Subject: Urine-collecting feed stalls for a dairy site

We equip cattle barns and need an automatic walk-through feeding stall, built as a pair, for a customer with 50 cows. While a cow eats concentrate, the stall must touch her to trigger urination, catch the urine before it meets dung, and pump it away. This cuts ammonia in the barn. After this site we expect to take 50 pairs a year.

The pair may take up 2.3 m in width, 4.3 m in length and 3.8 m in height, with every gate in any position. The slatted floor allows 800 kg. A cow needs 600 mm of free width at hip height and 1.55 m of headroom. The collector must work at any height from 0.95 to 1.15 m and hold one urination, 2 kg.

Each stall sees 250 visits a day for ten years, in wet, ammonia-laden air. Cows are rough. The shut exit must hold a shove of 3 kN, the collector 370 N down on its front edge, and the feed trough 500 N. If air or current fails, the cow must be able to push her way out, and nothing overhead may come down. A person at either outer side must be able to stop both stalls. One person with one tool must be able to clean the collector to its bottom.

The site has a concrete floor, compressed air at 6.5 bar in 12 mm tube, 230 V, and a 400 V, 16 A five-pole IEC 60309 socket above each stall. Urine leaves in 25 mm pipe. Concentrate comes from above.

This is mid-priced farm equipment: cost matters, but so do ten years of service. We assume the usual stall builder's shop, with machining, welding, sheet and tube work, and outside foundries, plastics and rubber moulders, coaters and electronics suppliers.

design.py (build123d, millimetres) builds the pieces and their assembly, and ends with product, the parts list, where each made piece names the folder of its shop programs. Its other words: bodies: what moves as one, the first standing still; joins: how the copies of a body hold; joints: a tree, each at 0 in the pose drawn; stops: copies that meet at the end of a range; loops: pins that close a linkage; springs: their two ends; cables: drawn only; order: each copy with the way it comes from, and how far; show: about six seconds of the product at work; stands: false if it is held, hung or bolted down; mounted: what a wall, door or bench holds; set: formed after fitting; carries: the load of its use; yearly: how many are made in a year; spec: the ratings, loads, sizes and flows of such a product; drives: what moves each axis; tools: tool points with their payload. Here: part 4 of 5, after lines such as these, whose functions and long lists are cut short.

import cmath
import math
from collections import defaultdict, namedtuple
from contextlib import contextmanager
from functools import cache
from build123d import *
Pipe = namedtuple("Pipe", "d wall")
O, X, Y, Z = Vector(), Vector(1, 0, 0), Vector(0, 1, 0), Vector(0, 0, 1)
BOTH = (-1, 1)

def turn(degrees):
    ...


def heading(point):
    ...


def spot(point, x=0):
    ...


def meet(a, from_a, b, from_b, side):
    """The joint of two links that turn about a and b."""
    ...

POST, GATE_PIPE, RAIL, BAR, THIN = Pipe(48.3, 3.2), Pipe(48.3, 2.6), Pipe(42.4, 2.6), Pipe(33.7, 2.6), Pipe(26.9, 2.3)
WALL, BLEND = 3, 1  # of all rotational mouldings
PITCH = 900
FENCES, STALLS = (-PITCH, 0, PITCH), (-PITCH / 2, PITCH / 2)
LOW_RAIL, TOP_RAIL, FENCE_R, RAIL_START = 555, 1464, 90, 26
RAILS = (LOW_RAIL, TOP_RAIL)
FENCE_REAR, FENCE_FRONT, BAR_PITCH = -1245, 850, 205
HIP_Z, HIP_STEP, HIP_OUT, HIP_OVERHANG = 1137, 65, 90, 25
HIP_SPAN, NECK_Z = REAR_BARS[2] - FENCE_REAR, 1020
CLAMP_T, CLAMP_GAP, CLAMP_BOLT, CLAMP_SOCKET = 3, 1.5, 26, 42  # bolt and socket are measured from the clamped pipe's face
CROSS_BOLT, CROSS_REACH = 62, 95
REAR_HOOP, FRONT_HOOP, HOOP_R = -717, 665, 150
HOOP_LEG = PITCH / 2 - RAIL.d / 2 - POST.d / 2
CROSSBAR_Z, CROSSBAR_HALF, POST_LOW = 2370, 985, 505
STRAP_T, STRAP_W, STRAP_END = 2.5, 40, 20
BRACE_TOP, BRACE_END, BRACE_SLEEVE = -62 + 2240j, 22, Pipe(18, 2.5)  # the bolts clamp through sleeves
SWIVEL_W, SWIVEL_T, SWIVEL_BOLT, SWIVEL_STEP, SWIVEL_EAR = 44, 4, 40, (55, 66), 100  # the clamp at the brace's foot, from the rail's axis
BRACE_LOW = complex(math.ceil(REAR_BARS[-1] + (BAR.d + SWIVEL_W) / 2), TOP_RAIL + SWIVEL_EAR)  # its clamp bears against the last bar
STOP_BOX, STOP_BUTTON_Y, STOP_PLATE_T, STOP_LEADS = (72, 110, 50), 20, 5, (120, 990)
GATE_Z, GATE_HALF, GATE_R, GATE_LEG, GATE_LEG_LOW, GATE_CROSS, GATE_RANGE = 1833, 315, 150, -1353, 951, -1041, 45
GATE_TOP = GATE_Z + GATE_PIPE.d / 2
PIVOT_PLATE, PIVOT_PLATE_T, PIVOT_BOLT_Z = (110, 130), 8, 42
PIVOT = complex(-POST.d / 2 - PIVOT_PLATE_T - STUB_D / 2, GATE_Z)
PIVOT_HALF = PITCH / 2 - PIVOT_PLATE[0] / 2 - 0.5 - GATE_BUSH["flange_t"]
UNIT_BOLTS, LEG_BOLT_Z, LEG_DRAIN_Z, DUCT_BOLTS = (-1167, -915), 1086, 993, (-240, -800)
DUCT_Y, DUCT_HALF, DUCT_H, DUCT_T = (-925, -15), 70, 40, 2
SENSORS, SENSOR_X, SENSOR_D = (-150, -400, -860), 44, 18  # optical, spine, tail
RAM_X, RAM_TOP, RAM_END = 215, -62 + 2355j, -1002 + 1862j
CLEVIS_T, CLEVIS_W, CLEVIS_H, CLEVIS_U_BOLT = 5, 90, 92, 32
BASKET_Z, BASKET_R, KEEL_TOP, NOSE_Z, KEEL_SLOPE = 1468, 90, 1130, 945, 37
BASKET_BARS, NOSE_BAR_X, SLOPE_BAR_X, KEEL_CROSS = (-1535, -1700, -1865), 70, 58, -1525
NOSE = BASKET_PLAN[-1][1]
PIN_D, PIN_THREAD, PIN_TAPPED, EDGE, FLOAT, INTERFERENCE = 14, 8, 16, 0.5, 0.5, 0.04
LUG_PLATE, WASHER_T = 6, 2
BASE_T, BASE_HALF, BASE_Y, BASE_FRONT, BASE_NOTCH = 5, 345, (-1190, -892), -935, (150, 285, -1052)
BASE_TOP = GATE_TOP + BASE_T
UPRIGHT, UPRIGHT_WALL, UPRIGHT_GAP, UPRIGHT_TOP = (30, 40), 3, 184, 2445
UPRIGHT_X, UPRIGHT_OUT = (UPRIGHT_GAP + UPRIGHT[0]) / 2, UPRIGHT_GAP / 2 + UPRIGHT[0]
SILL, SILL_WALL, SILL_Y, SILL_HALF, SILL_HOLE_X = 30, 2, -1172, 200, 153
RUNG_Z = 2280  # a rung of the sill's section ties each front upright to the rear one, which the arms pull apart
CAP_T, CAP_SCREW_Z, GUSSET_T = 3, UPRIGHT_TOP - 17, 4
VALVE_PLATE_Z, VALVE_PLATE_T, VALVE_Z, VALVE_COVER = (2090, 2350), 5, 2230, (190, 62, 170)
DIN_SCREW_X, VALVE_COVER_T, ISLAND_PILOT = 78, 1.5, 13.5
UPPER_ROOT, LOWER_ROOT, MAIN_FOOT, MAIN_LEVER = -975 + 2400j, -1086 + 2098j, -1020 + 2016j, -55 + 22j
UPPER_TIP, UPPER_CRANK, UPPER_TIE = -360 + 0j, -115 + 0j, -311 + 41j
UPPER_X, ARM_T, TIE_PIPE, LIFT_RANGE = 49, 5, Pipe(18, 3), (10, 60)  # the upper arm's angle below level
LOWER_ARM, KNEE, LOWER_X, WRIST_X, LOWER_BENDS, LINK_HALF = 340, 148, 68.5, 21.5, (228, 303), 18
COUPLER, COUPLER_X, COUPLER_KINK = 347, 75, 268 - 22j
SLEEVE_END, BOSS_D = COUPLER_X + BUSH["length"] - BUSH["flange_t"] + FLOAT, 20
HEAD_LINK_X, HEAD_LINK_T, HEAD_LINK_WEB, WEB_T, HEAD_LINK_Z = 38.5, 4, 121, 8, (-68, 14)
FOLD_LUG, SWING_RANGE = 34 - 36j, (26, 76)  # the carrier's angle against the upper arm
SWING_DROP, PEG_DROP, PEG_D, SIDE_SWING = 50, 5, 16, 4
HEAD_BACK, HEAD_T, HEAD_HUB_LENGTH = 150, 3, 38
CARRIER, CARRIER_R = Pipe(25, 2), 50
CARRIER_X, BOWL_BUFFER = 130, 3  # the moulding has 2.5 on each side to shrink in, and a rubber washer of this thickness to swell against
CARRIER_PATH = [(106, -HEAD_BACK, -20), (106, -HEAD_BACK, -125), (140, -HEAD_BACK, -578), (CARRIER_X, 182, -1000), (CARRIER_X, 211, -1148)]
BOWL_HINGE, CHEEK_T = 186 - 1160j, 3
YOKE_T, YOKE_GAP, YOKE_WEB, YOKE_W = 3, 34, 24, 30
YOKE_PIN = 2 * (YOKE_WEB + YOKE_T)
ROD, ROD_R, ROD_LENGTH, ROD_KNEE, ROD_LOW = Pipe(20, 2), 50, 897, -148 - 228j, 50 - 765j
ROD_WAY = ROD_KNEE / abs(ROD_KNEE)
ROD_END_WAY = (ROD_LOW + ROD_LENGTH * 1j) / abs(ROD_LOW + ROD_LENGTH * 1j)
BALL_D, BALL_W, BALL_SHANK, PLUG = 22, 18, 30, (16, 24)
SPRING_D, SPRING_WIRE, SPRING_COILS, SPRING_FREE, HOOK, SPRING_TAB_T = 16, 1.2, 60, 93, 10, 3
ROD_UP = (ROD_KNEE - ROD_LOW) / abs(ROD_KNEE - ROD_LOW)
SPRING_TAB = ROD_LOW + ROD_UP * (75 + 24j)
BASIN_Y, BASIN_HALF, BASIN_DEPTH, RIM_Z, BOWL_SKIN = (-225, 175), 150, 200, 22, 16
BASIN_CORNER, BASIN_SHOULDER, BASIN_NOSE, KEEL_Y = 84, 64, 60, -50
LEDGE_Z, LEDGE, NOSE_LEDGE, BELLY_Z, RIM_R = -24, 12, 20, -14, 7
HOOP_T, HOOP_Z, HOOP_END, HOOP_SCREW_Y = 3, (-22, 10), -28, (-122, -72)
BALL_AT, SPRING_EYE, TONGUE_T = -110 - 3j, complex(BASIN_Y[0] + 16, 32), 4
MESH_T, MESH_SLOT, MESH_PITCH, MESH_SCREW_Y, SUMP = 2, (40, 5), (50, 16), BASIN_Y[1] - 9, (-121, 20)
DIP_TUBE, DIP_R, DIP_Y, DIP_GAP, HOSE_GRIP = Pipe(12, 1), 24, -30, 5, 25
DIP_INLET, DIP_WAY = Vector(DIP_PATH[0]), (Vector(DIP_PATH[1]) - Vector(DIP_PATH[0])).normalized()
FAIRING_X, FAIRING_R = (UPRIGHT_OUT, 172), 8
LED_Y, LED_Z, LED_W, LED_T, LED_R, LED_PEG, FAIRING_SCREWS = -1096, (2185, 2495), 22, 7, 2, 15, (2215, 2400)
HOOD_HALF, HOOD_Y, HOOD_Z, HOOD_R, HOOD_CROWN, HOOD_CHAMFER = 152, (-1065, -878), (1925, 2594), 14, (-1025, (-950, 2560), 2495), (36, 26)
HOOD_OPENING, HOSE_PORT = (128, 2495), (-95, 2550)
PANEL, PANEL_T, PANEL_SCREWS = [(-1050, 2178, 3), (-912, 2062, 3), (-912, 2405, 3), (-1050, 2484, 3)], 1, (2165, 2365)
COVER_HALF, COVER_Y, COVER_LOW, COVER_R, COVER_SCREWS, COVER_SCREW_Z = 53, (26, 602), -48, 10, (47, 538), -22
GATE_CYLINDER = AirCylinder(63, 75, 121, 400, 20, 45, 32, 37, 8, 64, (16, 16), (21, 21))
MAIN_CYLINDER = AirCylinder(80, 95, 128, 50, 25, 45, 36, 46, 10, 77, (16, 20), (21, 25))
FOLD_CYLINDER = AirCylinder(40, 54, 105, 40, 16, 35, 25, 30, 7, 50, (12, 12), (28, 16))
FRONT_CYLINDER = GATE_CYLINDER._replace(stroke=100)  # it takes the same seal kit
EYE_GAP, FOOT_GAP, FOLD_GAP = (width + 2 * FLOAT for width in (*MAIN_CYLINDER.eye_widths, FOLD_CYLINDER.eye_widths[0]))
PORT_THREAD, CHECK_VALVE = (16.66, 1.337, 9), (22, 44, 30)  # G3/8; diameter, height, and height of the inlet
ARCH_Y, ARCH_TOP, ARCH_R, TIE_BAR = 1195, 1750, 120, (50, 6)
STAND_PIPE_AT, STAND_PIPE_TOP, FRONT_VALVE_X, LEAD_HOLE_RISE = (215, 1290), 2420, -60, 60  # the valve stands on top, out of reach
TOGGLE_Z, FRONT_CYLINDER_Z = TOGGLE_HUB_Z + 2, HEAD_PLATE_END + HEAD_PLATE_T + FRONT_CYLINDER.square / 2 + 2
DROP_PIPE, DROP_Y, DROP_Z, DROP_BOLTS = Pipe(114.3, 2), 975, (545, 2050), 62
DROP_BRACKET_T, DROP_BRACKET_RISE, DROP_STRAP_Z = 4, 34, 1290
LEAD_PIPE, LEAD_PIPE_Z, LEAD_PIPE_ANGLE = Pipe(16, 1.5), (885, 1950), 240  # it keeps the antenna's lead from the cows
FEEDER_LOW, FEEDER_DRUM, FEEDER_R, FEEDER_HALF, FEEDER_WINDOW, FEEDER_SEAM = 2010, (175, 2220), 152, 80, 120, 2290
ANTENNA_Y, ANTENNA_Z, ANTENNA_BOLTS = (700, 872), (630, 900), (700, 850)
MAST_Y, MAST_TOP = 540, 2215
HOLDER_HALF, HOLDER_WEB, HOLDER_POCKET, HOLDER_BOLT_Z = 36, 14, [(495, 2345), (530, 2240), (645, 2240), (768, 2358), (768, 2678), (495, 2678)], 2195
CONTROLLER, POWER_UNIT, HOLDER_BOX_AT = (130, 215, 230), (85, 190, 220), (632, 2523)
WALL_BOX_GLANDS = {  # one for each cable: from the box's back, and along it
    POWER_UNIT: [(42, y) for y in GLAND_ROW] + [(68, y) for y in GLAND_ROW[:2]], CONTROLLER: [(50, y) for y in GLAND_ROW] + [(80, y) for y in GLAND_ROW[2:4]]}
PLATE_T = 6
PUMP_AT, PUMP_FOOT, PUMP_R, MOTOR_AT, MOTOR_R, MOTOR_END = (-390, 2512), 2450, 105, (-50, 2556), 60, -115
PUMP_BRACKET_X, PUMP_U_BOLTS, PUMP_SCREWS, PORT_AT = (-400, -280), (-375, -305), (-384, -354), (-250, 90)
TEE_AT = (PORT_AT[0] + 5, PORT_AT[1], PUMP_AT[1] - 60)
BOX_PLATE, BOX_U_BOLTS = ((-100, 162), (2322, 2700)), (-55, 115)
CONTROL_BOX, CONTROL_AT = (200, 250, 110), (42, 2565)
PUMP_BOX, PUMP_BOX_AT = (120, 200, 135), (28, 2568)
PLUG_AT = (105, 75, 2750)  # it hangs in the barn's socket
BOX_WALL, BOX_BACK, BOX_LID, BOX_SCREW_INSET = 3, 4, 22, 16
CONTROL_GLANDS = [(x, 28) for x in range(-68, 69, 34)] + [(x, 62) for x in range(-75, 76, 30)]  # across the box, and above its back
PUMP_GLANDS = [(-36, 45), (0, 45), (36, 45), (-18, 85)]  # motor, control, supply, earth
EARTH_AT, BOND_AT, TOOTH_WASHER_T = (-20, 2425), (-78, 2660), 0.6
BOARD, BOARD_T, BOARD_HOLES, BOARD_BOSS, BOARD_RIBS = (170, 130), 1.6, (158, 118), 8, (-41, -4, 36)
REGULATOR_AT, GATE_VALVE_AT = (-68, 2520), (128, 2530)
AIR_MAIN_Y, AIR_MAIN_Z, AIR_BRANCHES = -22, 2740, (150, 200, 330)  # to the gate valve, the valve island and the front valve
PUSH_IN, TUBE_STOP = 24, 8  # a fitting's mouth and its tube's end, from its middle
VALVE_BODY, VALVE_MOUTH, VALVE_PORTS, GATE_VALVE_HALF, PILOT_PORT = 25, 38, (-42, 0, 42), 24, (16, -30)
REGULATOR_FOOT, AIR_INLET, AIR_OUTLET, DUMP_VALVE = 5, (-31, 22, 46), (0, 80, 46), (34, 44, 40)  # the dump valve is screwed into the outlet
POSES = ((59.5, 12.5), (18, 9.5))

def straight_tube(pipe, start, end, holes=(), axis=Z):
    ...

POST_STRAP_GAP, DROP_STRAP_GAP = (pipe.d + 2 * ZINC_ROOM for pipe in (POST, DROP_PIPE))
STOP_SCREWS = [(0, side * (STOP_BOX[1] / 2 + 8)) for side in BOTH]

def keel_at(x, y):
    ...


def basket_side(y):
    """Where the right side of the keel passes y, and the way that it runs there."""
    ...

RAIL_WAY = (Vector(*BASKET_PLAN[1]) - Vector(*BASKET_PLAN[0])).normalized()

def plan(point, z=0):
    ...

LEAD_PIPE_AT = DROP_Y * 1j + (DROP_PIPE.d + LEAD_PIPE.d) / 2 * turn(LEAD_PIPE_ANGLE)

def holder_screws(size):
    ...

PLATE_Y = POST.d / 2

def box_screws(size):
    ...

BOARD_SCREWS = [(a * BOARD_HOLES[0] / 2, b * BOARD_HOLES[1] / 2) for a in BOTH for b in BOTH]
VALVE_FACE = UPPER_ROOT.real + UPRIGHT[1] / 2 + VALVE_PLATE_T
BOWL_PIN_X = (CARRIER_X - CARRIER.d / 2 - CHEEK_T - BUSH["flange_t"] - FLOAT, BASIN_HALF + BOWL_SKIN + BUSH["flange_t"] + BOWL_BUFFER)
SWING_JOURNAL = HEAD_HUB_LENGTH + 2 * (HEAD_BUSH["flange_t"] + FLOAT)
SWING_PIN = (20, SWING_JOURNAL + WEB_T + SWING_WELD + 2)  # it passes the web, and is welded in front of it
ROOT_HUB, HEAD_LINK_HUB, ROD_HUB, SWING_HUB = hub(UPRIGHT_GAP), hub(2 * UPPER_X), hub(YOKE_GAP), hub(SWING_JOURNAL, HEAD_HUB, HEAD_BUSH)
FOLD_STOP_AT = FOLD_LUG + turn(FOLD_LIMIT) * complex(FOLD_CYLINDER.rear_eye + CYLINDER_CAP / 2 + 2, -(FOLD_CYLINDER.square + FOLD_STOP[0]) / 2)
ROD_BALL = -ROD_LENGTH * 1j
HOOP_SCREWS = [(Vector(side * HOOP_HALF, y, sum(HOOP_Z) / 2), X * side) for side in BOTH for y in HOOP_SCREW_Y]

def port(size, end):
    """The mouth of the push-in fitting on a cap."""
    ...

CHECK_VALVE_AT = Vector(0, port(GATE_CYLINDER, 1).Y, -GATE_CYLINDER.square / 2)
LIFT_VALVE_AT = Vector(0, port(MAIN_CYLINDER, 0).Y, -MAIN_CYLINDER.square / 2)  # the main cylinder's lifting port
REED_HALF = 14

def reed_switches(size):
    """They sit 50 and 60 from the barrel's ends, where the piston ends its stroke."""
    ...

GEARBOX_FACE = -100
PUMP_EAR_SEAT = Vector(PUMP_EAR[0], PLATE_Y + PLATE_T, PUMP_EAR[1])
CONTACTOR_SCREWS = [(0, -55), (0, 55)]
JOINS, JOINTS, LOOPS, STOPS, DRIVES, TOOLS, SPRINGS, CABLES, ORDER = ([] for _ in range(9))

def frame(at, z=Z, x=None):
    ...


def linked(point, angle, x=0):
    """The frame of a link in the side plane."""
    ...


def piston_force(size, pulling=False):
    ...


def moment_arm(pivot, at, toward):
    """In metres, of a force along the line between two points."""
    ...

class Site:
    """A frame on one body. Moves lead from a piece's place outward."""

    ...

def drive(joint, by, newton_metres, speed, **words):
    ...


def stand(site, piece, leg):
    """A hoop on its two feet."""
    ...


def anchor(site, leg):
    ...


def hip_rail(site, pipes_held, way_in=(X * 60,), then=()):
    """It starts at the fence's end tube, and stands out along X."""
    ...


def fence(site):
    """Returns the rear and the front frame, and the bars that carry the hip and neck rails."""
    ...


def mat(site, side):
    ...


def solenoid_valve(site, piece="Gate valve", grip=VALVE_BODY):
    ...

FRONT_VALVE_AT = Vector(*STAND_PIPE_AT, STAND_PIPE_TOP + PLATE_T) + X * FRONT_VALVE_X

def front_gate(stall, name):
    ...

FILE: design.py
def pivot_bracket(site, inward):
    """On the post at the origin; the stub of an outer one points inward."""
    with site.aside("pivot bracket", X * -inward * 180 if inward else Y * -60):
        plate = site.put("Pivot plate", Pos(0, -POST.d / 2, GATE_Z))
        site.put("End stub" if inward else "Middle stub", frame(spot(PIVOT), X * (inward or 1)), Y * -20, weld=plate)
    for side in BOTH:
        site.u_bolt((0, 0, GATE_Z + side * PIVOT_BOLT_Z), Z, -Y, PIVOT_PLATE_T)


def rear_gate(stall, name, outward):
    gate = stall.on(body=f"{name} gate")
    with gate.aside("gate", X * outward * 70, Z * 60, Y * -1500):
        with gate.aside("gate frame"):
            tube = gate.put("Pivot tube", Pos(spot(PIVOT)))
            spine = gate.put("Gate spine", Pos(0, 0, GATE_Z), Y * -30, weld=tube)
            cross = gate.put("Gate cross tube", Pos(0, GATE_CROSS, GATE_Z), Y * -30, weld=spine)
            sides = [gate.put("Gate side", Pos(side * GATE_HALF, 0, 0), X * side * 120, weld=[tube, cross]) for side in BOTH]
            for x in (-RAM_X, RAM_X):
                for shift in (-EYE_GAP / 2 - LUG_PLATE, EYE_GAP / 2):
                    gate.put("Gate lug", Pos(x + shift, GATE_CROSS, GATE_Z), spot(RAM_END - complex(GATE_CROSS, GATE_Z)), weld=cross)
        gate.bushes(spot(PIVOT), PIVOT_HALF, tube, "Gate bush")
        with gate.aside("duct", Z * 60):
            gate.put("Duct", Pos(0, 0, GATE_TOP))
            for y, piece in zip(SENSORS, ("Optical sensor", "Ultrasonic sensor", "Ultrasonic sensor")):
                gate.put(piece, Pos(SENSOR_X, y, GATE_TOP + DUCT_T), Z * 45)
                gate.put("Sensor nut", Pos(SENSOR_X, y, GATE_TOP - 4), Z * -30)
        for y in DUCT_BOLTS:
            gate.bolt((0, y, GATE_Z + DUCT_T / 2), Z, GATE_PIPE.d + DUCT_T, 8)
    stall.joint(gate.body, gate, spot(PIVOT), -X, range=[0, GATE_RANGE])
    return gate, spine, sides


def gate_cylinders(stall, gate):
    barrels, line = [], RAM_END - RAM_TOP
    for k, x in zip("AB", (-RAM_X, RAM_X)):
        with stall.aside("clevis", Y * -40):
            plate = stall.put("Clevis plate", Pos(x, 0, CROSSBAR_Z))
            for side in BOTH:
                stall.put("Clevis lug", Pos(x + side * (EYE_GAP + LUG_PLATE) / 2, 0, CROSSBAR_Z), Y * -20, weld=plate)
        for side in BOTH:
            stall.u_bolt((x + side * CLEVIS_U_BOLT, 0, CROSSBAR_Z), X, -Y, CLEVIS_T)
        stall.bolt((x, -CLEVIS_T / 2, CROSSBAR_Z), -Y, POST.d + CLEVIS_T, kinds=("Screw", "Locknut"))
        with stall.aside("gate cylinder", spot(line * -1j).normalized() * 150):
            barrel, parts = stall.air_cylinder("Gate", f"{gate.body} cylinder {k}", linked(RAM_TOP, heading(line), x) * Rot(0, 180, 0), abs(line), gate)
            barrel.put("Check valve", frame(CHECK_VALVE_AT, -Z, X), Z * -20)
            barrel.put("Cylinder cover", Location(), Z * 120)
            for side in BOTH:
                for y in COVER_SCREWS:
                    barrel.screw("Flange screw M6x12", (side * COVER_HALF, y, COVER_SCREW_Z), X * side)
        stall.pin("Eye pin", spot(RAM_TOP, x))
        gate.pin("Eye pin", spot(RAM_END, x))
        barrels.append(barrel)
    # The brake is the air that the check valves lock in the rod sides
    drive(gate.body, parts, 2 * piston_force(GATE_CYLINDER, True) * moment_arm(PIVOT, RAM_TOP, RAM_END), 10, brake=True)
    return barrels


def basket(gate, sides):
    with gate.aside("basket", Z * -200, Y * -900):
        keel = gate.put("Basket keel")
        top, down = keel_at(0, KEEL_CROSS), (keel_at(0, KEEL_CROSS) - keel_at(0, NOSE)).normalized()
        normal = down.cross(-X)
        slopes = [gate.put("Slope bar", frame(top + X * side * SLOPE_BAR_X, normal, -X), down * 30, normal * 100, weld=keel) for side in BOTH]
        gate.put("Keel cross bar", Pos(top), down * 80, normal * 100, weld=[keel, *slopes])
        bars = [gate.put("Nose bar", frame((side * NOSE_BAR_X, NOSE, NOSE_Z), Z, Y), Z * 30, weld=keel) for side in BOTH]
        for piece, y in zip(("Long basket bar", "Middle basket bar", "Short basket bar"), BASKET_BARS):
            foot, way = basket_side(y)
            bars += [gate.put(piece, frame((side * foot.X, y, foot.Z), Z, Vector(side * way.X, way.Y).cross(Z)), Z * 30, weld=keel) for side in BOTH]
        rail = gate.put("Basket rail", Location(), Z * 30, weld=bars)
    for side, leg in zip(BOTH, sides):
        gate.bolt((side * GATE_HALF, GATE_LEG, LEG_BOLT_Z), -Y, GATE_PIPE.d)
        gate.tee_clamp((side * GATE_HALF, GATE_LEG, BASKET_Z), Z, Vector(side * RAIL_WAY.X, RAIL_WAY.Y), leg, rail, (POST, RAIL), -side)


def trestle(gate):
    with gate.aside("trestle"):
        base = gate.put("Base plate", Pos(0, 0, GATE_TOP))
        gate.put("Sill", Pos(0, SILL_Y, BASE_TOP + SILL / 2), Z * 40, weld=base)
        fronts, stands = [], []
        for side, piece in zip(BOTH, ("Left upright", "Right upright")):
            stands.append(gate.put("Cylinder stand", Pos(side * (FOOT_GAP + LUG_PLATE) / 2 - LUG_PLATE / 2, 0, 0), Z * 40, weld=base))
            rear = gate.put(piece, frame((side * UPRIGHT_X, LOWER_ROOT.real, 0), Z, X * side), Z * 40, weld=base)
            gate.put("Gusset", Pos(side * UPRIGHT_X, 0, 0), Z * 40, weld=[base, rear])
            for z in FAIRING_SCREWS:
                gate.put("Tapped boss", frame((side * UPRIGHT_OUT, LED_Y, z), X * -side), X * side * 35, weld=rear)
            gate.put("Tapped boss", frame((side * UPRIGHT_X, LOWER_ROOT.real - UPRIGHT[1] / 2, CAP_SCREW_Z), Y), Y * -35, weld=rear)
            fronts.append(gate.put("Front upright", frame((side * UPRIGHT_X, UPPER_ROOT.real, 0), Z, X * side), Z * 40, weld=base))
            for z in PANEL_SCREWS:
                gate.put("Tapped boss", frame((side * UPRIGHT_OUT, UPPER_ROOT.real, z), X * side), X * side * 20, weld=fronts[-1])
            gate.put("Trestle rung", Pos(side * UPRIGHT_X, 0, RUNG_Z), X * side * 40, weld=[rear, fronts[-1]])
        gate.put("Base rib", Location(), Y * 50, weld=[base, *stands, *fronts])
        gate.put("Valve plate", Location(), Y * 20, weld=fronts)
    valves = gate.on(Pos(0, VALVE_FACE, VALVE_Z))
    rail = valves.put("DIN rail", Location(), Y * 20)
    for side in BOTH:
        valves.screw("Screw M5x8", (side * DIN_SCREW_X, 1, 0), Y)
    valves.put("Valve island", Location(), Y * 20, snap=rail)
    gate.put("Valve cover", Location(), Y * 70)
    for side in BOTH:
        gate.screw("Screw M5x8", (side * DIN_SCREW_X, VALVE_FACE + VALVE_COVER_T, VALVE_PLATE_Z[1] - 15), Y)


def swing_head(carrier):
    hub_at = Vector(0, -HEAD_BACK, -SWING_DROP)
    with carrier.aside("carrier"):
        hub_copy = carrier.put("Swing hub", frame(hub_at, Y))
        plates = [carrier.put("Swing plate", Pos(0, y, 0), Y * side * 30, weld=hub_copy) for side, y in zip(BOTH, (-HEAD_BACK - CARRIER.d / 2 - HEAD_T, CARRIER.d / 2 - HEAD_BACK))]
        cheeks = {}
        for side, piece in zip(BOTH, ("Left carrier", "Right carrier")):
            tube = carrier.put(piece, Location(), X * side * 60, weld=plates)
            cheeks[side] = [carrier.put("Hinge cheek", Pos(side * CARRIER_X + face * (CARRIER.d + CHEEK_T) / 2 - CHEEK_T / 2, 0, 0), X * face * 20, weld=tube) for face in BOTH]
    carrier.plug(CARRIER, CARRIER_PATH[0], Z, tube)
    carrier.bushes(hub_at, HEAD_HUB_LENGTH / 2, hub_copy, "Swing bush", Y)
    for side in BOTH:
        carrier.bushes(spot(BOWL_HINGE, side * CARRIER_X), CARRIER.d / 2 + CHEEK_T, cheeks[side])
    return plates[1]


def bowl_set(bowl):
    with bowl.aside("bowl", Z * -250):
        shell = bowl.put("Bowl")
        for side in BOTH:
            bowl.bushes(X * side * (BASIN_HALF + BOWL_SKIN / 2), BOWL_SKIN / 2, shell)
        for at, out in (*HOOP_SCREWS, (Vector(0, MESH_SCREW_Y, LEDGE_Z), -Z)):
            bowl.rivet_nut(at, -out, shell)
        with bowl.aside("rim hoop", Z * 260):
            hoop = bowl.put("Rim hoop")
            tongue = bowl.put("Tongue", Location(), Z * 50, weld=[hoop, bowl.put("Hoop bar", Location(), Z * 40, weld=hoop)])
            bowl.put("Dip tube", Location(), Y * 20, weld=bowl.put("Dip stay", Location(), X * 20, weld=hoop))
            bowl.put("Mesh frame", Pos(0, 0, LEDGE_Z), X * 300)
        for at, out in HOOP_SCREWS:
            bowl.screw("Screw M5x12", at - out * HOOP_T, -out)
    for side in BOTH:
        bowl.put("Bowl sleeve", frame(X * side * sum(BOWL_PIN_X) / 2, X * side), X * side * 70)
        bowl.screw("Rubber washer", X * side * (BOWL_PIN_X[1] - BOWL_BUFFER), X * side, 10)
        for x, out in zip(BOWL_PIN_X, BOTH):
            bowl.end_screw(X * side * x, X * side * out, PIN_D)
    bowl.put("Mesh", Pos(0, 0, LEDGE_Z + MESH_T), Z * (RIM_Z - LEDGE_Z), Y * 300)
    bowl.screw("Screw M5x12", (0, MESH_SCREW_Y, LEDGE_Z + 2 * MESH_T), Z)
    return shell, tongue


def rear_rod(rod, yoke, bowl):
    swivel = yoke.on(Pos(0, 0, YOKE_PIN) * Rot(180, 0, 90))
    end = rod.on(linked(ROD_BALL, heading(ROD_END_WAY)))
    with rod.aside("rod"):
        tube = rod.put("Rear rod")
        hub_copy = swivel.on(body=rod.body).put("Rod hub", frame(O, X), Z * 20, weld=tube)
        end.put("Rod plug", frame(Y * BALL_SHANK, Y), Y * -30, weld=tube)
        tab = rod.put("Spring tab", Location(), spot(ROD_UP * 20j), weld=tube)
    end.step([end.add("Ball joint housing"), bowl.add("Ball joint ball", Pos(spot(BALL_AT)))], Y * -30)
    swivel.on(body=rod.body).bushes(O, ROD_HUB[2], hub_copy)
    with swivel.aside("yoke", Z * 60):
        upper_fork = yoke.put("Upper yoke", Location(), Z * -20, weld=swivel.put("Lower yoke"))
        yoke.bushes(O, YOKE_GAP / 2 + YOKE_T, upper_fork, "Wrist bush")
    swivel.pin("Yoke pin")
    return swivel.on(body=rod.body), tab


Pose = namedtuple("Pose", "crank knee wrist lever tip lug hinge ball")

def linkage(drop, lean):
    """Where the joints lie for these angles of the upper arm and the carrier."""
    crank, lever, tip = (UPPER_ROOT + point * turn(drop) for point in (UPPER_CRANK, MAIN_LEVER, UPPER_TIP))
    knee = meet(LOWER_ROOT, KNEE, crank, COUPLER, 1)
    wrist = LOWER_ROOT + (knee - LOWER_ROOT) * LOWER_ARM / KNEE
    lug, hinge = (tip + point * turn(-lean) for point in (FOLD_LUG, BOWL_HINGE))
    return Pose(crank, knee, wrist, lever, tip, lug, hinge, meet(hinge, abs(BALL_AT), wrist, ROD_LENGTH, 1))


def spring_ends(drop, lean):
    pose = linkage(drop, lean)
    return (spot(pose.hinge + SPRING_EYE * turn(heading((pose.ball - pose.hinge) / BALL_AT)), (BALL_W + TONGUE_T) / 2),
            spot(pose.wrist + SPRING_TAB * turn(heading((pose.ball - pose.wrist) / ROD_BALL))))


def spring_length(pose):
    low, high = spring_ends(*pose)
    return round((high - low).length - 2 * HOOK, 1)


def make_bowl_spring(pose):
    return straight_tube(Pipe(SPRING_D, SPRING_WIRE), 0, spring_length(pose))


def upper_arm(upper):
    with upper.aside("upper arm"):
        hub_copy = upper.put("Root hub", frame(O, X))
        for side in BOTH:
            upper.put("Main lever", Pos(side * (EYE_GAP + LUG_PLATE) / 2 - LUG_PLATE / 2, 0, 0), X * side * 100, weld=hub_copy)
        plates = [upper.put("Upper arm", Pos(side * (UPPER_X + ARM_T / 2) - ARM_T / 2, 0, 0), X * side * 60, weld=hub_copy) for side in BOTH]
        tie = upper.put("Arm tie", frame(spot(UPPER_TIE), X), X * 130, weld=plates)
        for side, plate in zip(BOTH, plates):
            upper.put("Crank boss", frame(spot(UPPER_CRANK, side * (UPPER_X + ARM_T)), X * side), X * side * 20, weld=plate)
    upper.bushes(O, ROOT_HUB[2], hub_copy)
    return tie


SWING_PIN_END = Vector(0, -HEAD_BACK - SWING_JOURNAL / 2, -SWING_DROP)


def head_link(head, upper):
    with head.aside("head link", spot(turn(230)) * 120):
        link = head.put("Head link web")
        cheeks = [head.put("Head link cheek", Pos(side * (HEAD_LINK_X + HEAD_LINK_T / 2), 0, 0), Y * 20, weld=link) for side in BOTH]
        hub_copy = head.put("Head link hub", frame(O, X), X * 110, weld=cheeks)
        peg = head.put("Stop peg", frame(Z * -PEG_DROP, -Y), Y * -20, weld=link)
        head.put("Swing pin", frame(SWING_PIN_END + Y * SWING_PIN[1] / 2, -Y), Y * -20, weld=link)
        for side, cheek in zip(BOTH, cheeks):
            head.put("Eye spacer", frame(spot(FOLD_LUG), X * side), Y * 30, weld=cheek)
            head.put("Fold stop", frame(spot(FOLD_STOP_AT, side * (HEAD_LINK_X + HEAD_LINK_T)), X * -side), X * side * 35, weld=cheek)
        head.bushes(O, HEAD_LINK_HUB[2], hub_copy)
    upper.pin("Head pin", spot(UPPER_TIP))
    return peg, cheeks[0]


def motion_unit(gate, name, drop, lean):
    pose = linkage(drop, lean)
    upper = gate.on(linked(UPPER_ROOT, drop), f"{name} upper arm")
    lower = gate.on(linked(LOWER_ROOT, heading(LOWER_ROOT - pose.knee)), f"{name} lower arm")
    head = gate.on(linked(pose.tip, -lean), f"{name} head link")
    carrier = head.on(body=f"{name} carrier")
    bowl = gate.on(linked(pose.hinge, heading((pose.ball - pose.hinge) / BALL_AT)), f"{name} bowl")
    rod = gate.on(linked(pose.wrist, heading((pose.ball - pose.wrist) / ROD_BALL)), f"{name} rear rod")
    yoke = rod.on(Rot(heading(ROD_WAY) - 90, 0, 0), f"{name} yoke")
    gate.joint(f"{name} lift", upper, axis=-X, range=[drop - LIFT_RANGE[1], drop - LIFT_RANGE[0]])
    gate.joint(lower.body, lower, axis=-X)
    # While the bowl strokes the cow, 3 bar on the fold cylinder press it on her with 17 N, and it follows her; folding drives the same hinge.
    # The range is that of all heights together: forward it ends at the cam with the arm up (26) and at the fold stops with the arm down (67)
    upper.joint(f"{name} swing and fold", head, axis=-X, range=[angle - drop - lean for angle in SWING_RANGE])
    head.joint(f"{name} side swing", carrier, Z * -SWING_DROP, Y, range=[-SIDE_SWING, SIDE_SWING], holds_by="load")
    carrier.joint(f"{name} bowl hinge", bowl)
    lower.joint(yoke.body, yoke)
    with gate.aside("motion unit", Y * -900):
        trestle(gate)
        main, main_parts = gate.on(body=upper.body).air_cylinder("Main", f"{name} main", linked(pose.lever, heading(MAIN_FOOT - pose.lever)), abs(pose.lever - MAIN_FOOT), gate, Z * 500)
        main.put("Check valve", frame(LIFT_VALVE_AT, -Z, -X), Z * -20)
        gate.pin("Foot pin", spot(MAIN_FOOT), inside=UPRIGHT_OUT)
        with gate.aside("lower arm", Y * -100):
            hub_copy = lower.put("Root hub", frame(O, X))
            for side in BOTH:
                lower.put("Lower arm", frame(O, Z * side, X * side), X * side * 40, weld=hub_copy)
            lower.bushes(O, ROOT_HUB[2], hub_copy)
        gate.pin("Root pin", spot(LOWER_ROOT), inside=UPRIGHT[0])
        with gate.aside("hanger", Z * 130, Y * -500):
            tie = upper_arm(upper)
            peg, cam = head_link(head, upper)
            fold, fold_parts = gate.on(body=head.body).air_cylinder("Fold", f"{name} fold", linked(pose.lug, heading(pose.wrist - pose.lug)), abs(pose.wrist - pose.lug), lower, spot(pose.wrist - pose.lug) / 2)
            head.pin("Lever pin", spot(FOLD_LUG))
            for k, side in zip("AB", BOTH):
                coupler = gate.on(linked(pose.crank, heading(pose.knee - pose.crank)), f"{name} coupler {k}")
                with coupler.aside("coupler", X * side * 30):
                    plate = coupler.put("Coupler", Pos(side * (COUPLER_X + ARM_T / 2) - ARM_T / 2, 0, 0))
                    for y, holder in ((0, upper), (COUPLER, lower)):
                        coupler.put("Bush", frame((side * COUPLER_X, y, 0), X * -side), X * -side * 20, press=plate)
                        coupler.on(body=holder.body).put("Coupler sleeve", frame((side * (LOWER_X + ARM_T), y, 0), X * side), X * side * 20)
                upper.screw("Flange screw M8x25", spot(UPPER_CRANK, side * SLEEVE_END), X * side)
                upper.joint(coupler.body, coupler)
                coupler.loop(lower, (side * COUPLER_X, COUPLER, 0))
        gate.pin("Root pin", spot(UPPER_ROOT), inside=UPRIGHT[0])
        upper.pin("Eye pin", spot(MAIN_LEVER), inside=UPRIGHT_OUT)
        for side in BOTH:
            lower.screw("Flange screw M8x25", (side * SLEEVE_END, -KNEE, 0), X * side)
            lower.screw("Locknut M8", (side * LOWER_X, -KNEE, 0), X * -side, 12)
        with head.aside("bowl with arms", Y * -300):
            stop_plate = swing_head(carrier)
            shell, tongue = bowl_set(bowl)
            with bowl.aside("rear rod", X * -25, Z * 100):
                swivel, tab = rear_rod(rod, yoke, bowl)
            bowl.bolt(spot(BALL_AT, TONGUE_T / 2), -X, BALL_W + TONGUE_T, then=(Z * 80,), kinds=("Bolt", "Stainless locknut"))
        head.end_screw(SWING_PIN_END, -Y, SWING_PIN[0])
        lower.pin("Wrist pin", Y * -LOWER_ARM)
        gate.put("Trestle cap", Location(), Z * 50)
        for side in BOTH:
            gate.screw("Screw M6x12", (side * UPRIGHT_X, LOWER_ROOT.real - UPRIGHT[1] / 2 - CAP_T, CAP_SCREW_Z), -Y)
    for x in (-GATE_HALF, GATE_HALF):
        for y in UNIT_BOLTS:
            gate.bolt((x, y, GATE_Z + BASE_T / 2), Z, GATE_PIPE.d + BASE_T)
    hooks = [gate.point(end) for end in spring_ends(drop, lean)]
    low, way = Vector(*hooks[0]), (Vector(*hooks[1]) - Vector(*hooks[0])).normalized()
    spring = Site(bowl.body).put(f"{name.title()} bowl spring", frame(low + way * HOOK, way), X * 25, Z * 100)
    SPRINGS.append({"copy": spring, "from": [bowl.body, hooks[0]], "to": [rod.body, hooks[1]]})
    yoke.joint(f"{name} rod swivel", swivel)
    rod.loop(bowl, spot(ROD_BALL), type="ball")
    STOPS.extend({"joint": f"{name} side swing", "at": at, "between": [stop_plate, peg]} for at in (-SIDE_SWING, SIDE_SWING))
    STOPS.append({"joint": f"{name} swing and fold", "at": SWING_RANGE[0] - drop - lean, "between": [cam, tie]})
    stowed = linkage(LIFT_RANGE[0], SWING_RANGE[0] - LIFT_RANGE[0])
    # The brake is the air that the check valve locks above the piston, and the closed-centre valve under it
    drive(f"{name} lift", main_parts, piston_force(MAIN_CYLINDER) * moment_arm(UPPER_ROOT, stowed.lever, MAIN_FOOT), 15, brake=True)
    # The fold cylinder stows the bowl while the gate is shut (20 N m). Once the gate rises, the cam holds it (78 N m), as the cylinder could not.
    drive(f"{name} swing and fold", fold_parts, piston_force(FOLD_CYLINDER, True) * moment_arm(stowed.tip, stowed.lug, stowed.wrist), 20)
    TOOLS.append({"on": shell, "at": bowl.point((0, KEEL_Y, -100)), "payload_kg": 2})
    return dict(upper=upper, head=head, carrier=carrier, bowl=bowl, main=main, fold=fold)


def covers(gate):
    gate.put("Hood", Location(), Z * 700)
    for side, piece in zip(BOTH, ("Left fairing", "Right fairing")):
        out = X * side
        gate.put("Side panel", Pos(out * (HOOD_HALF + PANEL_T / 2)), out * 20)
        for z in PANEL_SCREWS:
            gate.screw("Screw M6x12", (side * (HOOD_HALF + PANEL_T), UPPER_ROOT.real, z), out)
        fairing = gate.put(piece, Location(), out * 80)
        for z in FAIRING_SCREWS:
            gate.screw("Flange screw M6x12", (side * (FAIRING_X[0] + WALL), LED_Y, z), out, 65)
        gate.put("Light strip", frame((side * (FAIRING_X[1] - LED_T / 2), LED_Y, 0), Z, out), out * 20, snap=fairing)


def wall_box(site, piece, size, glands):
    """Screws the base of a box to the plate."""
    site.put(piece, Location(), Z * 40)
    for x, y in box_screws(size):
        site.screw("Nylon washer M5", (x, y, BOX_BACK), Z, size[2])  # it seals the hole
        site.screw("Screw M5x10", (x, y, BOX_BACK + 1), Z, size[2])
    for x, z in glands:
        site.screw("Gland M16", (x, -size[1] / 2, z), -Y, 10)


def earth_screw(site):
    """The tooth washer bites through the zinc."""
    site.put("Tooth washer M5", Location(), Z * 10)
    site.put("Earth lug", Pos(0, 0, TOOTH_WASHER_T), Z * 10)
    site.screw("Screw M5x8", Z * (TOOTH_WASHER_T + 1), Z)


def pump_and_boxes(stall, name, with_regulator):
    stall.put("Pump bracket", Location(), Y * 150)
    for x in PUMP_U_BOLTS:
        stall.u_bolt((x, 0, CROSSBAR_Z), X, Y, PLATE_T)
    rotor = stall.on(Pos(PUMP_AT[0], 0, PUMP_AT[1]), f"{name} pump rotor")
    parts = [stall.add("Pump drive"), rotor.add("Pump rotor")]
    stall.step([*parts, stall.add("Pump head"), stall.add("Gearbox cap", frame((PUMP_AT[0], GEARBOX_FACE, PUMP_AT[1]), -Y, X))], Z * 160)
    stall.screw("Screw M8x16", PUMP_EAR_SEAT - Y * PLATE_T, -Y)
    for x in PUMP_SCREWS:
        stall.screw("Screw M8x16", (x, MOTOR_AT[0], PUMP_FOOT - PLATE_T), -Z)
    stall.put("Urine sensor", Pos(*TEE_AT), Z * -30)
    stall.joint(f"{name} pump", rotor, axis=Y)
    drive(f"{name} pump", parts, 30, 240)
    front = stall.on(frame((CONTROL_AT[0], PLATE_Y + PLATE_T, CONTROL_AT[1]), Y, -X))
    rear = lambda at: stall.on(frame((at[0], PLATE_Y, at[1]), -Y, X))
    with stall.aside("control set", Y * 30, Z * 200):
        stall.put("Box plate")
        wall_box(front, "Control box", CONTROL_BOX, CONTROL_GLANDS)
        front.put("Control board", Pos(0, 0, BOX_BACK + BOARD_BOSS), Z * 100)
        for x, y in BOARD_SCREWS:
            front.screw("Screw M3x6", (x, y, BOX_BACK + BOARD_BOSS + BOARD_T), Z, 90)
        front.put("Control box lid", Location(), Z * 30)
        box = rear(PUMP_BOX_AT)
        wall_box(box, "Pump box", PUMP_BOX, PUMP_GLANDS)
        box.put("Contactor", Pos(0, 0, BOX_BACK + BOARD_BOSS), Z * 120)
        for x, y in CONTACTOR_SCREWS:
            box.screw("Screw M5x8", (x, y, BOX_BACK + BOARD_BOSS + 3), Z, 110)
        box.put("Pump box lid", Location(), Z * 30)
        earth_screw(rear(EARTH_AT))
        solenoid_valve(rear(GATE_VALVE_AT))
        if with_regulator:
            solenoid_valve(rear(REGULATOR_AT), "Regulator", REGULATOR_FOOT)
            earth_screw(rear(BOND_AT).on(Rot(0, 0, 90)))
            rear(REGULATOR_AT).put("Dump valve", frame(AIR_OUTLET, Y, -X), Y * 20)
    for x in BOX_U_BOLTS:
        stall.u_bolt((x, 0, CROSSBAR_Z), X, Y, PLATE_T)
    stall.put("Pump plug", frame(PLUG_AT, -Z), Y * 100)
    return {"control": front, "pump box": box}


def feeder(site, name, cover):
    """On the drop pipe at DROP_Y, with the antenna on the fence behind it."""
    drum = site.on(Pos(FEEDER_DRUM[0], DROP_Y, FEEDER_DRUM[1]))
    scroll = drum.on(body=f"{name} feed wheel")
    with site.aside("feeder", Z * 80):
        parts = [site.add("Feeder", Pos(0, DROP_Y, 0)), scroll.add("Feeder wheel")]
        site.step([*parts, drum.add(cover)])
    site.screw("Screw M6x16", (0, DROP_Y - FEEDER_HALF + 12, FEEDER_LOW + 20), -Y, 30)
    site.joint(f"{name} feeder", scroll, axis=Y)
    drive(f"{name} feeder", parts, 5, 60)
    site.put("Drop strap", frame((0, DROP_Y, DROP_STRAP_Z), Z, -X), Y * 220)
    for side in BOTH:
        site.put("Strap spacer", frame((0, FENCE_FRONT, DROP_STRAP_Z), X * side), Z * 40)
    site.bolt((0, FENCE_FRONT, DROP_STRAP_Z), X, DROP_STRAP_GAP + 2 * STRAP_T, 12, clear=120)
    site.put("Antenna", Location(), X * -250)
    for z in ANTENNA_BOLTS:
        site.screw("Bolt M8x60", (RAIL.d / 2, FENCE_FRONT, z), X, 250)


def mast(site, rail):
    with site.aside("controller mast", Z * 60):
        tube = site.put("Mast", Pos(0, MAST_Y, 0))
        holder = site.put("Controller holder", Location(), Z * 180)
        for side in BOTH:
            site.put("Mast spacer", frame((0, MAST_Y, HOLDER_BOLT_Z), X * side), X * side * 20)
            site.screw("Washer M10", (side * HOLDER_HALF, MAST_Y, HOLDER_BOLT_Z), X * side, 10)
        site.bolt((0, MAST_Y, HOLDER_BOLT_Z), -X, 2 * HOLDER_HALF + 4)
        for side, piece, size in zip(BOTH, ("Feeding controller", "Power unit"), (CONTROLLER, POWER_UNIT)):
            for y, z in holder_screws(size):
                site.rivet_nut((side * HOLDER_WEB, y, z), X * side, holder)
            site.put(piece, Pos(side * HOLDER_WEB, 0, 0), X * side * 40)
            for y, z in holder_screws(size):
                site.screw("Screw M5x12", (side * (HOLDER_WEB + 3), y, z), X * side, 30)
    site.tee_clamp((0, MAST_Y, TOP_RAIL), Y, Z, rail, tube, (RAIL, RAIL), -1)


def on_brace(along, x=0):
    return spot(BRACE_TOP + along * turn(heading(BRACE_LOW - BRACE_TOP)), x)


def brace(site, fence_frame, mat_side, outward):
    """An outer one carries a stop station on its outward side."""
    site.put("Post strap", frame((0, 0, BRACE_TOP.imag), Z, -X), Y * 120)
    rail = Vector(0, BRACE_LOW.real, TOP_RAIL)
    for side in BOTH:
        site.put("Swivel clamp half", frame(rail, Z, X * side), X * side * 40, clamp=fence_frame)
    for side in BOTH:
        site.bolt(rail + Z * side * SWIVEL_BOLT, X * mat_side, 2 * (CLAMP_GAP + SWIVEL_T), clear=60)
    with site.aside("brace", spot((BRACE_LOW - BRACE_TOP) * -1j) / 15):
        tube = site.put("Brace", linked(BRACE_TOP, heading(BRACE_LOW - BRACE_TOP)) * Rot(0, 180 * (outward < 0), 0))
        for end in (BRACE_TOP, BRACE_LOW):
            site.put("Brace sleeve", frame(spot(end), X), X * 50, weld=tube)
        if outward:
            station = site.on(frame(on_brace(STOP_LEADS[1], outward * (RAIL.d / 2 + STOP_PLATE_T)), X * outward, Y * outward))
            plate = station.put("Stop plate", Location(), Z * 20, weld=tube)
    for side in BOTH:
        site.put("Wide washer M12", frame(spot(BRACE_TOP, side * RAIL.d / 2), X * side), Y * -50)
    site.bolt((0, 0, BRACE_TOP.imag), -X, POST_STRAP_GAP + 2 * STRAP_T)
    site.bolt(spot(BRACE_TOP), -X, POST_STRAP_GAP + 2 * STRAP_T, 12)
    site.bolt(spot(BRACE_LOW), -X, RAIL.d + 2 * SWIVEL_T, 12)
    if outward:
        site.put("Grommet", frame(on_brace(STOP_LEADS[0], -outward * RAIL.d / 2), X * -outward), X * -outward * 12, press=tube)
        station.put("Grommet", Location(), Z * 12, press=plate)
        station.step([station.add("Stop station"), station.add("Emergency stop", Pos(0, STOP_BUTTON_Y, STOP_BOX[2]))], Z * 20)
        for x, y in STOP_SCREWS:
            station.screw("Screw M5x8", (x, y, 3), Z, 60)


AIR_FITTINGS = [STALLS[0] + REGULATOR_AT[0], *(x + branch for x in STALLS for branch in AIR_BRANCHES)]


def air_main(site):
    """Its fittings hang on their tubes."""
    first, *tees, last = AIR_FITTINGS
    for x in tees:
        site.put("Push-in tee", Pos(x, AIR_MAIN_Y, AIR_MAIN_Z), Z * 40)
    for x, way in ((first, X), (last, -X)):
        site.put("Push-in elbow", frame((x, AIR_MAIN_Y, AIR_MAIN_Z), Z, way), Z * 40)


def build():
    ground = Site("frame")
    names, inwards = ("left", "right"), (1, 0, -1)
    stalls, lines = ([ground.on(Pos(x, 0, 0)) for x in xs] for xs in (STALLS, FENCES))
    hoops = {}
    for name, stall in zip(names, stalls):
        for y in (REAR_HOOP, FRONT_HOOP):
            with stall.aside("hoop", Z * 50):
                hoops[name, y] = stand(stall.on(Pos(0, y, 0)), "Hoop", HOOP_LEG)
            anchor(stall.on(Pos(0, y, 0)), HOOP_LEG)
    fences = [fence(line) for line in lines]
    sites = {name: {"stall": stall, "fence": stall.on(Pos(-PITCH / 2, 0, 0))} for name, stall in zip(names, stalls)}
    for name, stall in zip(names[::-1], stalls[::-1]):
        sites[name]["front"] = front_gate(stall, name)
    for line, inward in zip(lines, inwards):
        for y, stack in ((REAR_HOOP, POST.d), (FRONT_HOOP, POST.d + TIE_BAR[1])):
            for z in RAILS:
                stay = DROP_BRACKET_T * ((inward, y, z) == (1, FRONT_HOOP, LOW_RAIL))
                line.bolt(((inward * stack - stay) / 2, y, z), X * (inward or 1), RAIL.d + stack * (2 - abs(inward)) + stay)
    posts = []
    for line, (rear, front, hip_bar, neck_bar), inward in zip(lines, fences, inwards):
        for side in (inward,) if inward else BOTH:
            hip_rail(line.on(frame((0, FENCE_REAR, HIP_Z + HIP_STEP * (side > inward)), Z * side, X * side)), (rear, hip_bar))
        if inward >= 0:
            hip_rail(line.on(frame((0, FENCE_FRONT, NECK_Z), -Z, X)), (front, neck_bar), (X * 200, Y * 2400), (Z * -80, X * 200))
        posts.append(line.put("Post", Location(), Z * 1000))
        line.plug(POST, (0, 0, POST_LOW), -Z, posts[-1])
        for z in RAILS:
            for side in BOTH:
                line.put("Cross clamp half", frame((0, 0, z), Z, X * side), X * side * 40, clamp=[posts[-1], rear, front])
            for side in BOTH:
                line.bolt((0, side * CROSS_BOLT, z), -X, RAIL.d + 2 * CLAMP_T + 2)
    crossbar = ground.put("Crossbar", Pos(0, 0, CROSSBAR_Z), Z * 50)
    for line, post in zip(lines, posts):
        line.tee_clamp((0, 0, CROSSBAR_Z), X, -Z, crossbar, post, (POST, POST), -1)
    for side in BOTH:
        ground.plug(POST, (side * CROSSBAR_HALF, 0, CROSSBAR_Z), X * side, crossbar)
    pivot_bracket(lines[1], 0)
    gates = [rear_gate(stall, name, outward) for stall, name, outward in zip(stalls, names, BOTH)]
    for line, inward in zip(lines[::2], inwards[::2]):
        pivot_bracket(line, inward)
    for line, (rear, *_), side, inward in zip(lines, fences, (1, -1, -1), inwards):
        brace(line, rear, side, -inward)
        mat(line, side)
    for name, stall, (gate, spine, sides), pose, line in zip(names, stalls, gates, POSES, lines):
        STOPS.append({"joint": gate.body, "at": 0, "between": [spine, hoops[name, REAR_HOOP]]})
        sites[name] |= {"gate": gate, "rams": gate_cylinders(stall, gate)}
        sites[name] |= pump_and_boxes(stall, name, name == "left")
        sites[name] |= motion_unit(gate, name, *pose)
        covers(gate)
        basket(gate, sides)
        feeder(line, name, "Feeder cover" if name == "left" else "Feeder window")
    mast(lines[0], fences[0][1])
    air_main(ground)
    return sites


SITES = build()



LEAD, AIR_TUBE, WHITE_TUBE, HOSE, GREY_LEAD, EARTH = "black rubber", "#1f8fe0 plastic", "white plastic", "#d5d6d2 plastic", "#8d9094 plastic", "#9bb52a plastic"
HOSE_LOOPS = {"left": [(-1480, 2165), (-1640, 2240), (-1600, 2385), (-1440, 2490)], "right": [(-1590, 2335), (-1675, 2390), (-1590, 2495), (-1440, 2555)]}
DISCHARGE_Y, DISCHARGE_Z, SUPPLY_Y, SUPPLY_Z, BARN_Z = 150, 2110, 185, 2325, 2780
TERMINAL_ROWS, TERMINAL_SPREAD, TERMINAL_Z = {28: -54, 62: -28}, 0.85, BOX_BACK + BOARD_BOSS + BOARD_T + 5
DUCT_Z, ISLAND_Y, ISLAND_LOW, BEHIND_MAIN, TOP_WAY = GATE_TOP + 17, VALVE_FACE + 17, VALVE_Z - 57, -1110, 2472
FRONT_WAY_Z, LUG_Y = 2400, PLATE_Y - TOOTH_WASHER_T - 2.5


def via(site, *points):
    return [(site.body, Vector(*site.point(point))) for point in points]


def cable(d, finish, *runs, radius=None):
    """Straight between the corners, which are rounded."""
    corners = [corner for run in runs for corner in run]
    legs = [b[1] - a[1] for a, b in zip(corners, corners[1:])]
    marks = [(*corners[0], legs[0])]
    for k, ((body, at), come, go) in enumerate(zip(corners[1:], legs, legs[1:])):
        room = min(come.length / (2 if k else 1.05), go.length / (2 if k < len(legs) - 2 else 1.05))
        setback = min((radius or 4 * d) * math.tan(math.radians(come.get_angle(go) / 2)), room)
        marks += [(body, at - come.normalized() * setback, come), (body, at + go.normalized() * setback, go)]
    marks.append((*corners[-1], legs[-1]))
    marks = [mark for mark, after in zip(marks, marks[1:]) if (after[1] - mark[1]).length > 1] + marks[-1:]
    CABLES.append({"d": d, "finish": finish, "through": [[body, [round(v, 1) for v in at], [round(v, 4) for v in way.normalized()]] for body, at, way in marks]})


def from_board(control, number, drop):
    """From a terminal, out through its gland, and down by drop."""
    x, z = CONTROL_GLANDS[number]
    edge, at = TERMINAL_ROWS[z] - 4, x * TERMINAL_SPREAD
    return via(control, (at, edge, TERMINAL_Z), (at, edge - 16, TERMINAL_Z), (x, -104, z), (x, -CONTROL_BOX[1] / 2 - drop, z))


def under_gland(number, z):
    x, depth = CONTROL_GLANDS[number]
    return Vector(CONTROL_AT[0] - x, PLATE_Y + PLATE_T + depth, z)


def to_contactor(box, number, drop):
    x, z = PUMP_GLANDS[number]
    return via(box, (x, -PUMP_BOX[1] / 2 - drop, z), (x, -76, z), (x / 3, -60, z), (x / 3, -46, z))


def wall_gland(size, number):
    """The mouth of a gland under the power unit or the feeding controller."""
    out, along = WALL_BOX_GLANDS[size][number]
    return Vector(FENCES[0] + (HOLDER_WEB + out) * (1 if size is POWER_UNIT else -1), HOLDER_BOX_AT[0] + along, HOLDER_BOX_AT[1] - size[2] / 2 - 22)


def to_station(outward, z, beside):
    """Past the post, into the brace, and down inside it to the back of the stop station."""
    line, (top, low), shift = Site("frame", Pos(outward * PITCH, 0, 0)), STOP_LEADS, spot(turn(heading(BRACE_LOW - BRACE_TOP) - 90) * beside)
    inside = [on_brace(along, x * outward) + shift for along, x in ((top, -65), (top, 6), (low, -6), (low, RAIL.d / 2 + STOP_PLATE_T))]
    return via(line, (-65 * outward, SUPPLY_Y, z), (-65 * outward, -40, z), *inside)


def urine_way(name, stall, gate, carrier, bowl, **_):
    tube = [(-x, y, z) for x, y, z in CARRIER_PATH[::-1]]
    port_x, port_z = HOSE_PORT
    cable(18, HOSE, via(bowl, DIP_INLET + DIP_WAY * HOSE_GRIP, DIP_INLET - DIP_WAY * 40), via(carrier, *tube[:-1], (tube[-1][0], -HEAD_BACK, 20)), radius=CARRIER_R)
    cable(18, HOSE, via(carrier, (tube[-1][0], -HEAD_BACK, 20), (tube[-1][0], -HEAD_BACK, 60)), via(gate, *((port_x, y, z) for y, z in HOSE_LOOPS[name]), (port_x, -1260, port_z), (port_x, -1120, port_z)), radius=400)
    cable(18, HOSE, via(gate, (port_x, -1120, port_z), (port_x, -1060, port_z), (-110, -920, 2490), (-110, -920, 2080), (-50, -922, 1990), (-50, -922, DUCT_Z), (-50, -150, DUCT_Z)),
          via(stall, (-60, 30, 1980), (TEE_AT[0], TEE_AT[1], 2060), Vector(TEE_AT) - Z * 262))
    outlet = Vector(PORT_AT[0] + 45, PORT_AT[1], PUMP_AT[1] + 55)
    end = CROSSBAR_HALF if name == "left" else 100 + STALLS[1]
    cable(25, "black plastic", via(stall, outlet, outlet + X * 80, (outlet.X + 80, DISCHARGE_Y - 25, 2380), (outlet.X + 80, DISCHARGE_Y, DISCHARGE_Z)), via(Site("frame"), (end, DISCHARGE_Y, DISCHARGE_Z)), radius=75)


def from_main(stall, branch):
    """Down out of its tee."""
    return via(stall, (branch, AIR_MAIN_Y, AIR_MAIN_Z - TUBE_STOP), (branch, AIR_MAIN_Y, AIR_MAIN_Z - 65))

def air_ways(name, stall, gate, rams, main, fold, head, front, **_):
    (valve_x, valve_z), (to_gate, to_island, to_front) = GATE_VALVE_AT, AIR_BRANCHES
    mouth, cap = PLATE_Y - VALVE_MOUTH, port(GATE_CYLINDER, 0)
    inlet, pilot = CHECK_VALVE_AT - Vector(0, 26, CHECK_VALVE[2]), CHECK_VALVE_AT - Vector(0, 20, CHECK_VALVE[2] - 15)
    cable(8, AIR_TUBE, from_main(stall, to_gate), via(stall, (to_gate, -60, 2620), (to_gate, -60, valve_z), (valve_x, -45, valve_z), (valve_x, mouth, valve_z)))
    for d, (x, z), y, low, ends in (
            (8, (0, VALVE_PORTS[0]), -60, 2260, [cap - Z * 45, cap]), (8, (0, VALVE_PORTS[2]), -80, 2230, [(0, 150, -95), (0, 260, inlet.Z), inlet]),
            (4, PILOT_PORT, -45, 2215, [(14, 150, -110), (14, 260, pilot.Z), (0, 400, pilot.Z), pilot])):
        split_at = (valve_x + x, y, low)
        cable(d, AIR_TUBE, via(stall, (valve_x + x, mouth, valve_z + z), (valve_x + x, y, valve_z + z), split_at))
        for ram in rams:
            cable(d, AIR_TUBE, via(stall, split_at), via(ram, *ends))
    cable(8, AIR_TUBE, from_main(stall, to_island), via(stall, (180, 50, 2620), (180, 50, 2250), (12, 30, 2050)), via(gate, (12, -140, DUCT_Z), (12, -860, DUCT_Z), (0, ISLAND_Y, 1900), (0, ISLAND_Y, ISLAND_LOW)))
    lift_inlet, lift_pilot = LIFT_VALVE_AT + Vector(0, 26, -CHECK_VALVE[2]), LIFT_VALVE_AT + Vector(0, 20, 15 - CHECK_VALVE[2])
    for end, x, behind in ((0, -54, 16), (1, -27, 0)):
        at, z = port(MAIN_CYLINDER, end), 2060 + 12 * end
        last = [at - Z * 30, at] if end else [LIFT_VALVE_AT + Vector(behind, 104, -44), lift_inlet + Y * 40, lift_inlet]
        cable(8, AIR_TUBE, via(gate, (x, ISLAND_Y, ISLAND_LOW), (x, ISLAND_Y, z), (x, -1045, z), (behind, BEHIND_MAIN, z), (behind, BEHIND_MAIN, 2125)), via(main, *last), radius=24)
    cable(4, AIR_TUBE, via(gate, (ISLAND_PILOT, ISLAND_Y, ISLAND_LOW), (ISLAND_PILOT, ISLAND_Y, 2080), (32, -1000, 2080), (26, BEHIND_MAIN, 2080), (26, BEHIND_MAIN, 2125)),
          via(main, lift_pilot + Vector(26, 65, 0), lift_pilot + Y * 30, lift_pilot))
    for end, x, y, side in ((0, 27, -930, -8), (1, 54, -940, 8)):
        at = port(FOLD_CYLINDER, end)
        cable(6, WHITE_TUBE, via(gate, (x, ISLAND_Y, ISLAND_LOW), (x, ISLAND_Y, 2145 + 10 * end), (108, y, 2145 + 10 * end), (108, y, TOP_WAY + 8 * end), (side + 30, -1080, TOP_WAY + 8 * end), (side + 20, -1300, 2520)),
              via(head, (side, -85, 110), (side, -85 - 20 * end, -10)), via(fold, at - Z * 30, at), radius=40)
    (x, y, top), (pipe_x, pipe_y) = FRONT_VALVE_AT + Z * VALVE_MOUTH, STAND_PIPE_AT
    cable(8, AIR_TUBE, from_main(stall, to_front), via(stall, (to_front, 60, 2620), (to_front, 60, FRONT_WAY_Z), (x, y - 300, FRONT_WAY_Z), (x, y - 130, top + 75), (x, y, top + 75), (x, y, top)))
    for end, side in enumerate((1, -1)):
        at, along, inside = port(FRONT_CYLINDER, end), y + side * VALVE_PORTS[2], Vector(pipe_x - 6 * side, pipe_y + 3.5 * side)
        cable(6, AIR_TUBE, via(stall, (x, along, top), (x, along, top + 35), inside + Z * (top + 35), inside + Z * FRONT_CYLINDER_Z), via(front, at - Z * 28, at), radius=18)


def leads(name, stall, gate, rams, main, front, control, fence, **others):
    box, (valve_x, valve_z) = others["pump box"], GATE_VALVE_AT
    cable(6, LEAD, from_board(control, 0, 60), via(stall, (150, 50, 2300), (150, -30, 2300), (150, -35, 2440), (valve_x, 11, 2440), (valve_x, 11, valve_z - 55)))
    near, far = reed_switches(GATE_CYLINDER)
    for ram, rise in zip(rams, (6, 0)):
        cable(4, LEAD, via(stall, (valve_x + GATE_VALVE_HALF, 11, valve_z + rise), (168 + rise, 11, valve_z + rise), (158 + rise, -40, 2470), (150 + rise, -110, 2260)), via(ram, (39.5, near, -80), (39.5, near, 0)))
        cable(4, LEAD, via(ram, (35, near + REED_HALF, 0), (35, far - REED_HALF, 0)))
    trunk = [*via(stall, under_gland(1, 2300), (20, 45, 2200), (-18, 10, 2020)), *via(gate, (-18, -140, DUCT_Z), (-18, -905, DUCT_Z))]
    cable(10, LEAD, from_board(control, 1, 140))
    cable(28, LEAD, trunk, radius=120)
    cable(10, LEAD, via(gate, (-18, -905, DUCT_Z), (-18, -960, DUCT_Z + 5), (-14, -940, 1990), (-14, -912, 2080), (-14, -912, VALVE_Z - 42)))
    for number, y, x in zip((2, 3, 4), SENSORS, (SENSOR_X, 62, 24)):
        low = under_gland(number, 2280)
        beside = [(x, y + 80, DUCT_Z - 6)] if x != SENSOR_X else []
        cable(5, LEAD, from_board(control, number, 130), via(stall, (x, low.Y + 25, 2230), (x, 35, 2020)), via(gate, (x, -70, DUCT_Z + 13), *beside, (SENSOR_X, y + 45, DUCT_Z + 13), (SENSOR_X, y + 18, DUCT_Z + 13)))
    cable(4, LEAD, via(gate, (-40, -912, VALVE_Z - 42), (-40, -912, 2045), (-30, -1090, 2045), (-27, BEHIND_MAIN + 2, 2075), (-27, BEHIND_MAIN + 2, 2125)), via(main, (-27, 150, -85), (-27, 150, -MAIN_CYLINDER.square / 2 - 8)))
    for side in BOTH:
        cable(4, LEAD, via(gate, *((side * x, y, z) for x, y, z in ((65, -938, VALVE_Z), (135, -945, VALVE_Z), (135, -945, 2440), (100, -1040, LED_Z[1] - 25), (100, LED_Y, LED_Z[1] - 25), (FAIRING_X[1] - LED_T, LED_Y, LED_Z[1] - 25)))))
    (x, y, top), (pipe_x, pipe_y), z = FRONT_VALVE_AT + Z * 18, STAND_PIPE_AT, FRONT_WAY_Z - 30
    cable(6, LEAD, from_board(control, 5, 70), via(stall, (pipe_x + 20, 200, z), (x, y - 300, z), (x, y - 130, top), (x, y - 55, top)))
    (near, far), face, out = reed_switches(FRONT_CYLINDER), FRONT_CYLINDER.square / 2, FRONT_CYLINDER_Z + LEAD_HOLE_RISE
    cable(4, LEAD, via(stall, (x + 14, y, top), (x + 40, y, top), (pipe_x, pipe_y + 9, top), (pipe_x, pipe_y + 9, out), (pipe_x, pipe_y - 45, out)), via(front, (LEAD_HOLE_RISE, far, 0), (face + 3, far, 0)))
    cable(4, LEAD, via(front, (face, near + REED_HALF, 0), (face, far - REED_HALF, 0)))
    cable(6, GREY_LEAD, from_board(control, 6, 150), via(stall, (PUMP_BOX_AT[0], -90, 2290), (PUMP_BOX_AT[0], -90, 2410)), to_contactor(box, 1, 58))
    cable(5, LEAD, from_board(control, 7, 100), via(stall, (-90, 90, TEE_AT[2] - 165), Vector(TEE_AT) + Vector(62, 0, -165)))
    cable(10, GREY_LEAD, to_contactor(box, 0, 58)[::-1], via(stall, (-8, -135, 2410), (-90, -135, 2450), (-90, -135, 2636), (-130, MOTOR_AT[0], 2636), (PUMP_AT[0] + 195, MOTOR_AT[0], 2636)), radius=30)
    cable(10, GREY_LEAD, to_contactor(box, 2, 58)[::-1], via(stall, (64, -90, 2410), (PLUG_AT[0], -90, 2410), (PLUG_AT[0], -90, 2715), Vector(PLUG_AT) - Z * 35, PLUG_AT), radius=30)
    (x, z), (stud_x, stud_z) = PUMP_GLANDS[3], EARTH_AT
    cable(5, EARTH, via(box, (x / 2, -25, 78), (x / 2, -50, 78), (x, -76, z), (x, stud_z - PUMP_BOX_AT[1], z)), via(stall, (PUMP_BOX_AT[0] + x + 6, LUG_Y, stud_z), (stud_x + 17, LUG_Y, stud_z)))
    row, ground = name == "right", Site("frame")
    outward, z = BOTH[row], SUPPLY_Z - 62
    cable(5, LEAD, from_board(control, 10, CONTROL_AT[1] - CONTROL_BOX[1] / 2 - z), via(stall, (outward * 100, SUPPLY_Y, z)), to_station(outward, z, 3.5))
    start, z = wall_gland(POWER_UNIT, (3, 6)[row]), SUPPLY_Z - 75
    cable(7, GREY_LEAD, via(ground, start, (start.X, start.Y, z), *[(start.X, 380, z), (FENCES[0] + 140, SUPPLY_Y, z)] * row), to_station(outward, z, -3.5), radius=21)
    for number, d, size, z in ((8, 7, POWER_UNIT, SUPPLY_Z - 10 * row), (9, 6, CONTROLLER, SUPPLY_Z - 20 - 10 * row)):
        start = wall_gland(size, row)
        cable(d, GREY_LEAD, from_board(control, number, CONTROL_AT[1] - CONTROL_BOX[1] / 2 - z), via(stall, (-100, SUPPLY_Y, z)), via(ground, (FENCES[0] + 120, SUPPLY_Y, z), (start.X, 380, z), (start.X, start.Y, z), start))
    start, motor, z = wall_gland(CONTROLLER, 6 - row), Vector(FEEDER_DRUM[0], DROP_Y + FEEDER_HALF + 90, FEEDER_DRUM[1]), 2345 - 15 * row
    cable(6, LEAD, via(ground, start, (start.X, start.Y, z), (start.X, 835, z)), via(fence, (50, 860, 2390), (70, motor.Y + 40, 2390), motor + Y * 40, motor))
    start, z, (low, high) = wall_gland(CONTROLLER, 3 - row), 2205 - 15 * row, LEAD_PIPE_Z
    cable(6, LEAD, via(ground, start, (start.X, start.Y, z), (start.X, 790 + 20 * row, z)),
          via(fence, *[(-62, 810, z)] * row, (-62, 790, high + 35), plan(LEAD_PIPE_AT, high + 35), plan(LEAD_PIPE_AT, low - 25), (LEAD_PIPE_AT.real, ANTENNA_Y[1], low - 25)))


for stall_name, stall_sites in SITES.items():
    for lay in (urine_way, air_ways, leads):
        lay(stall_name, **stall_sites)
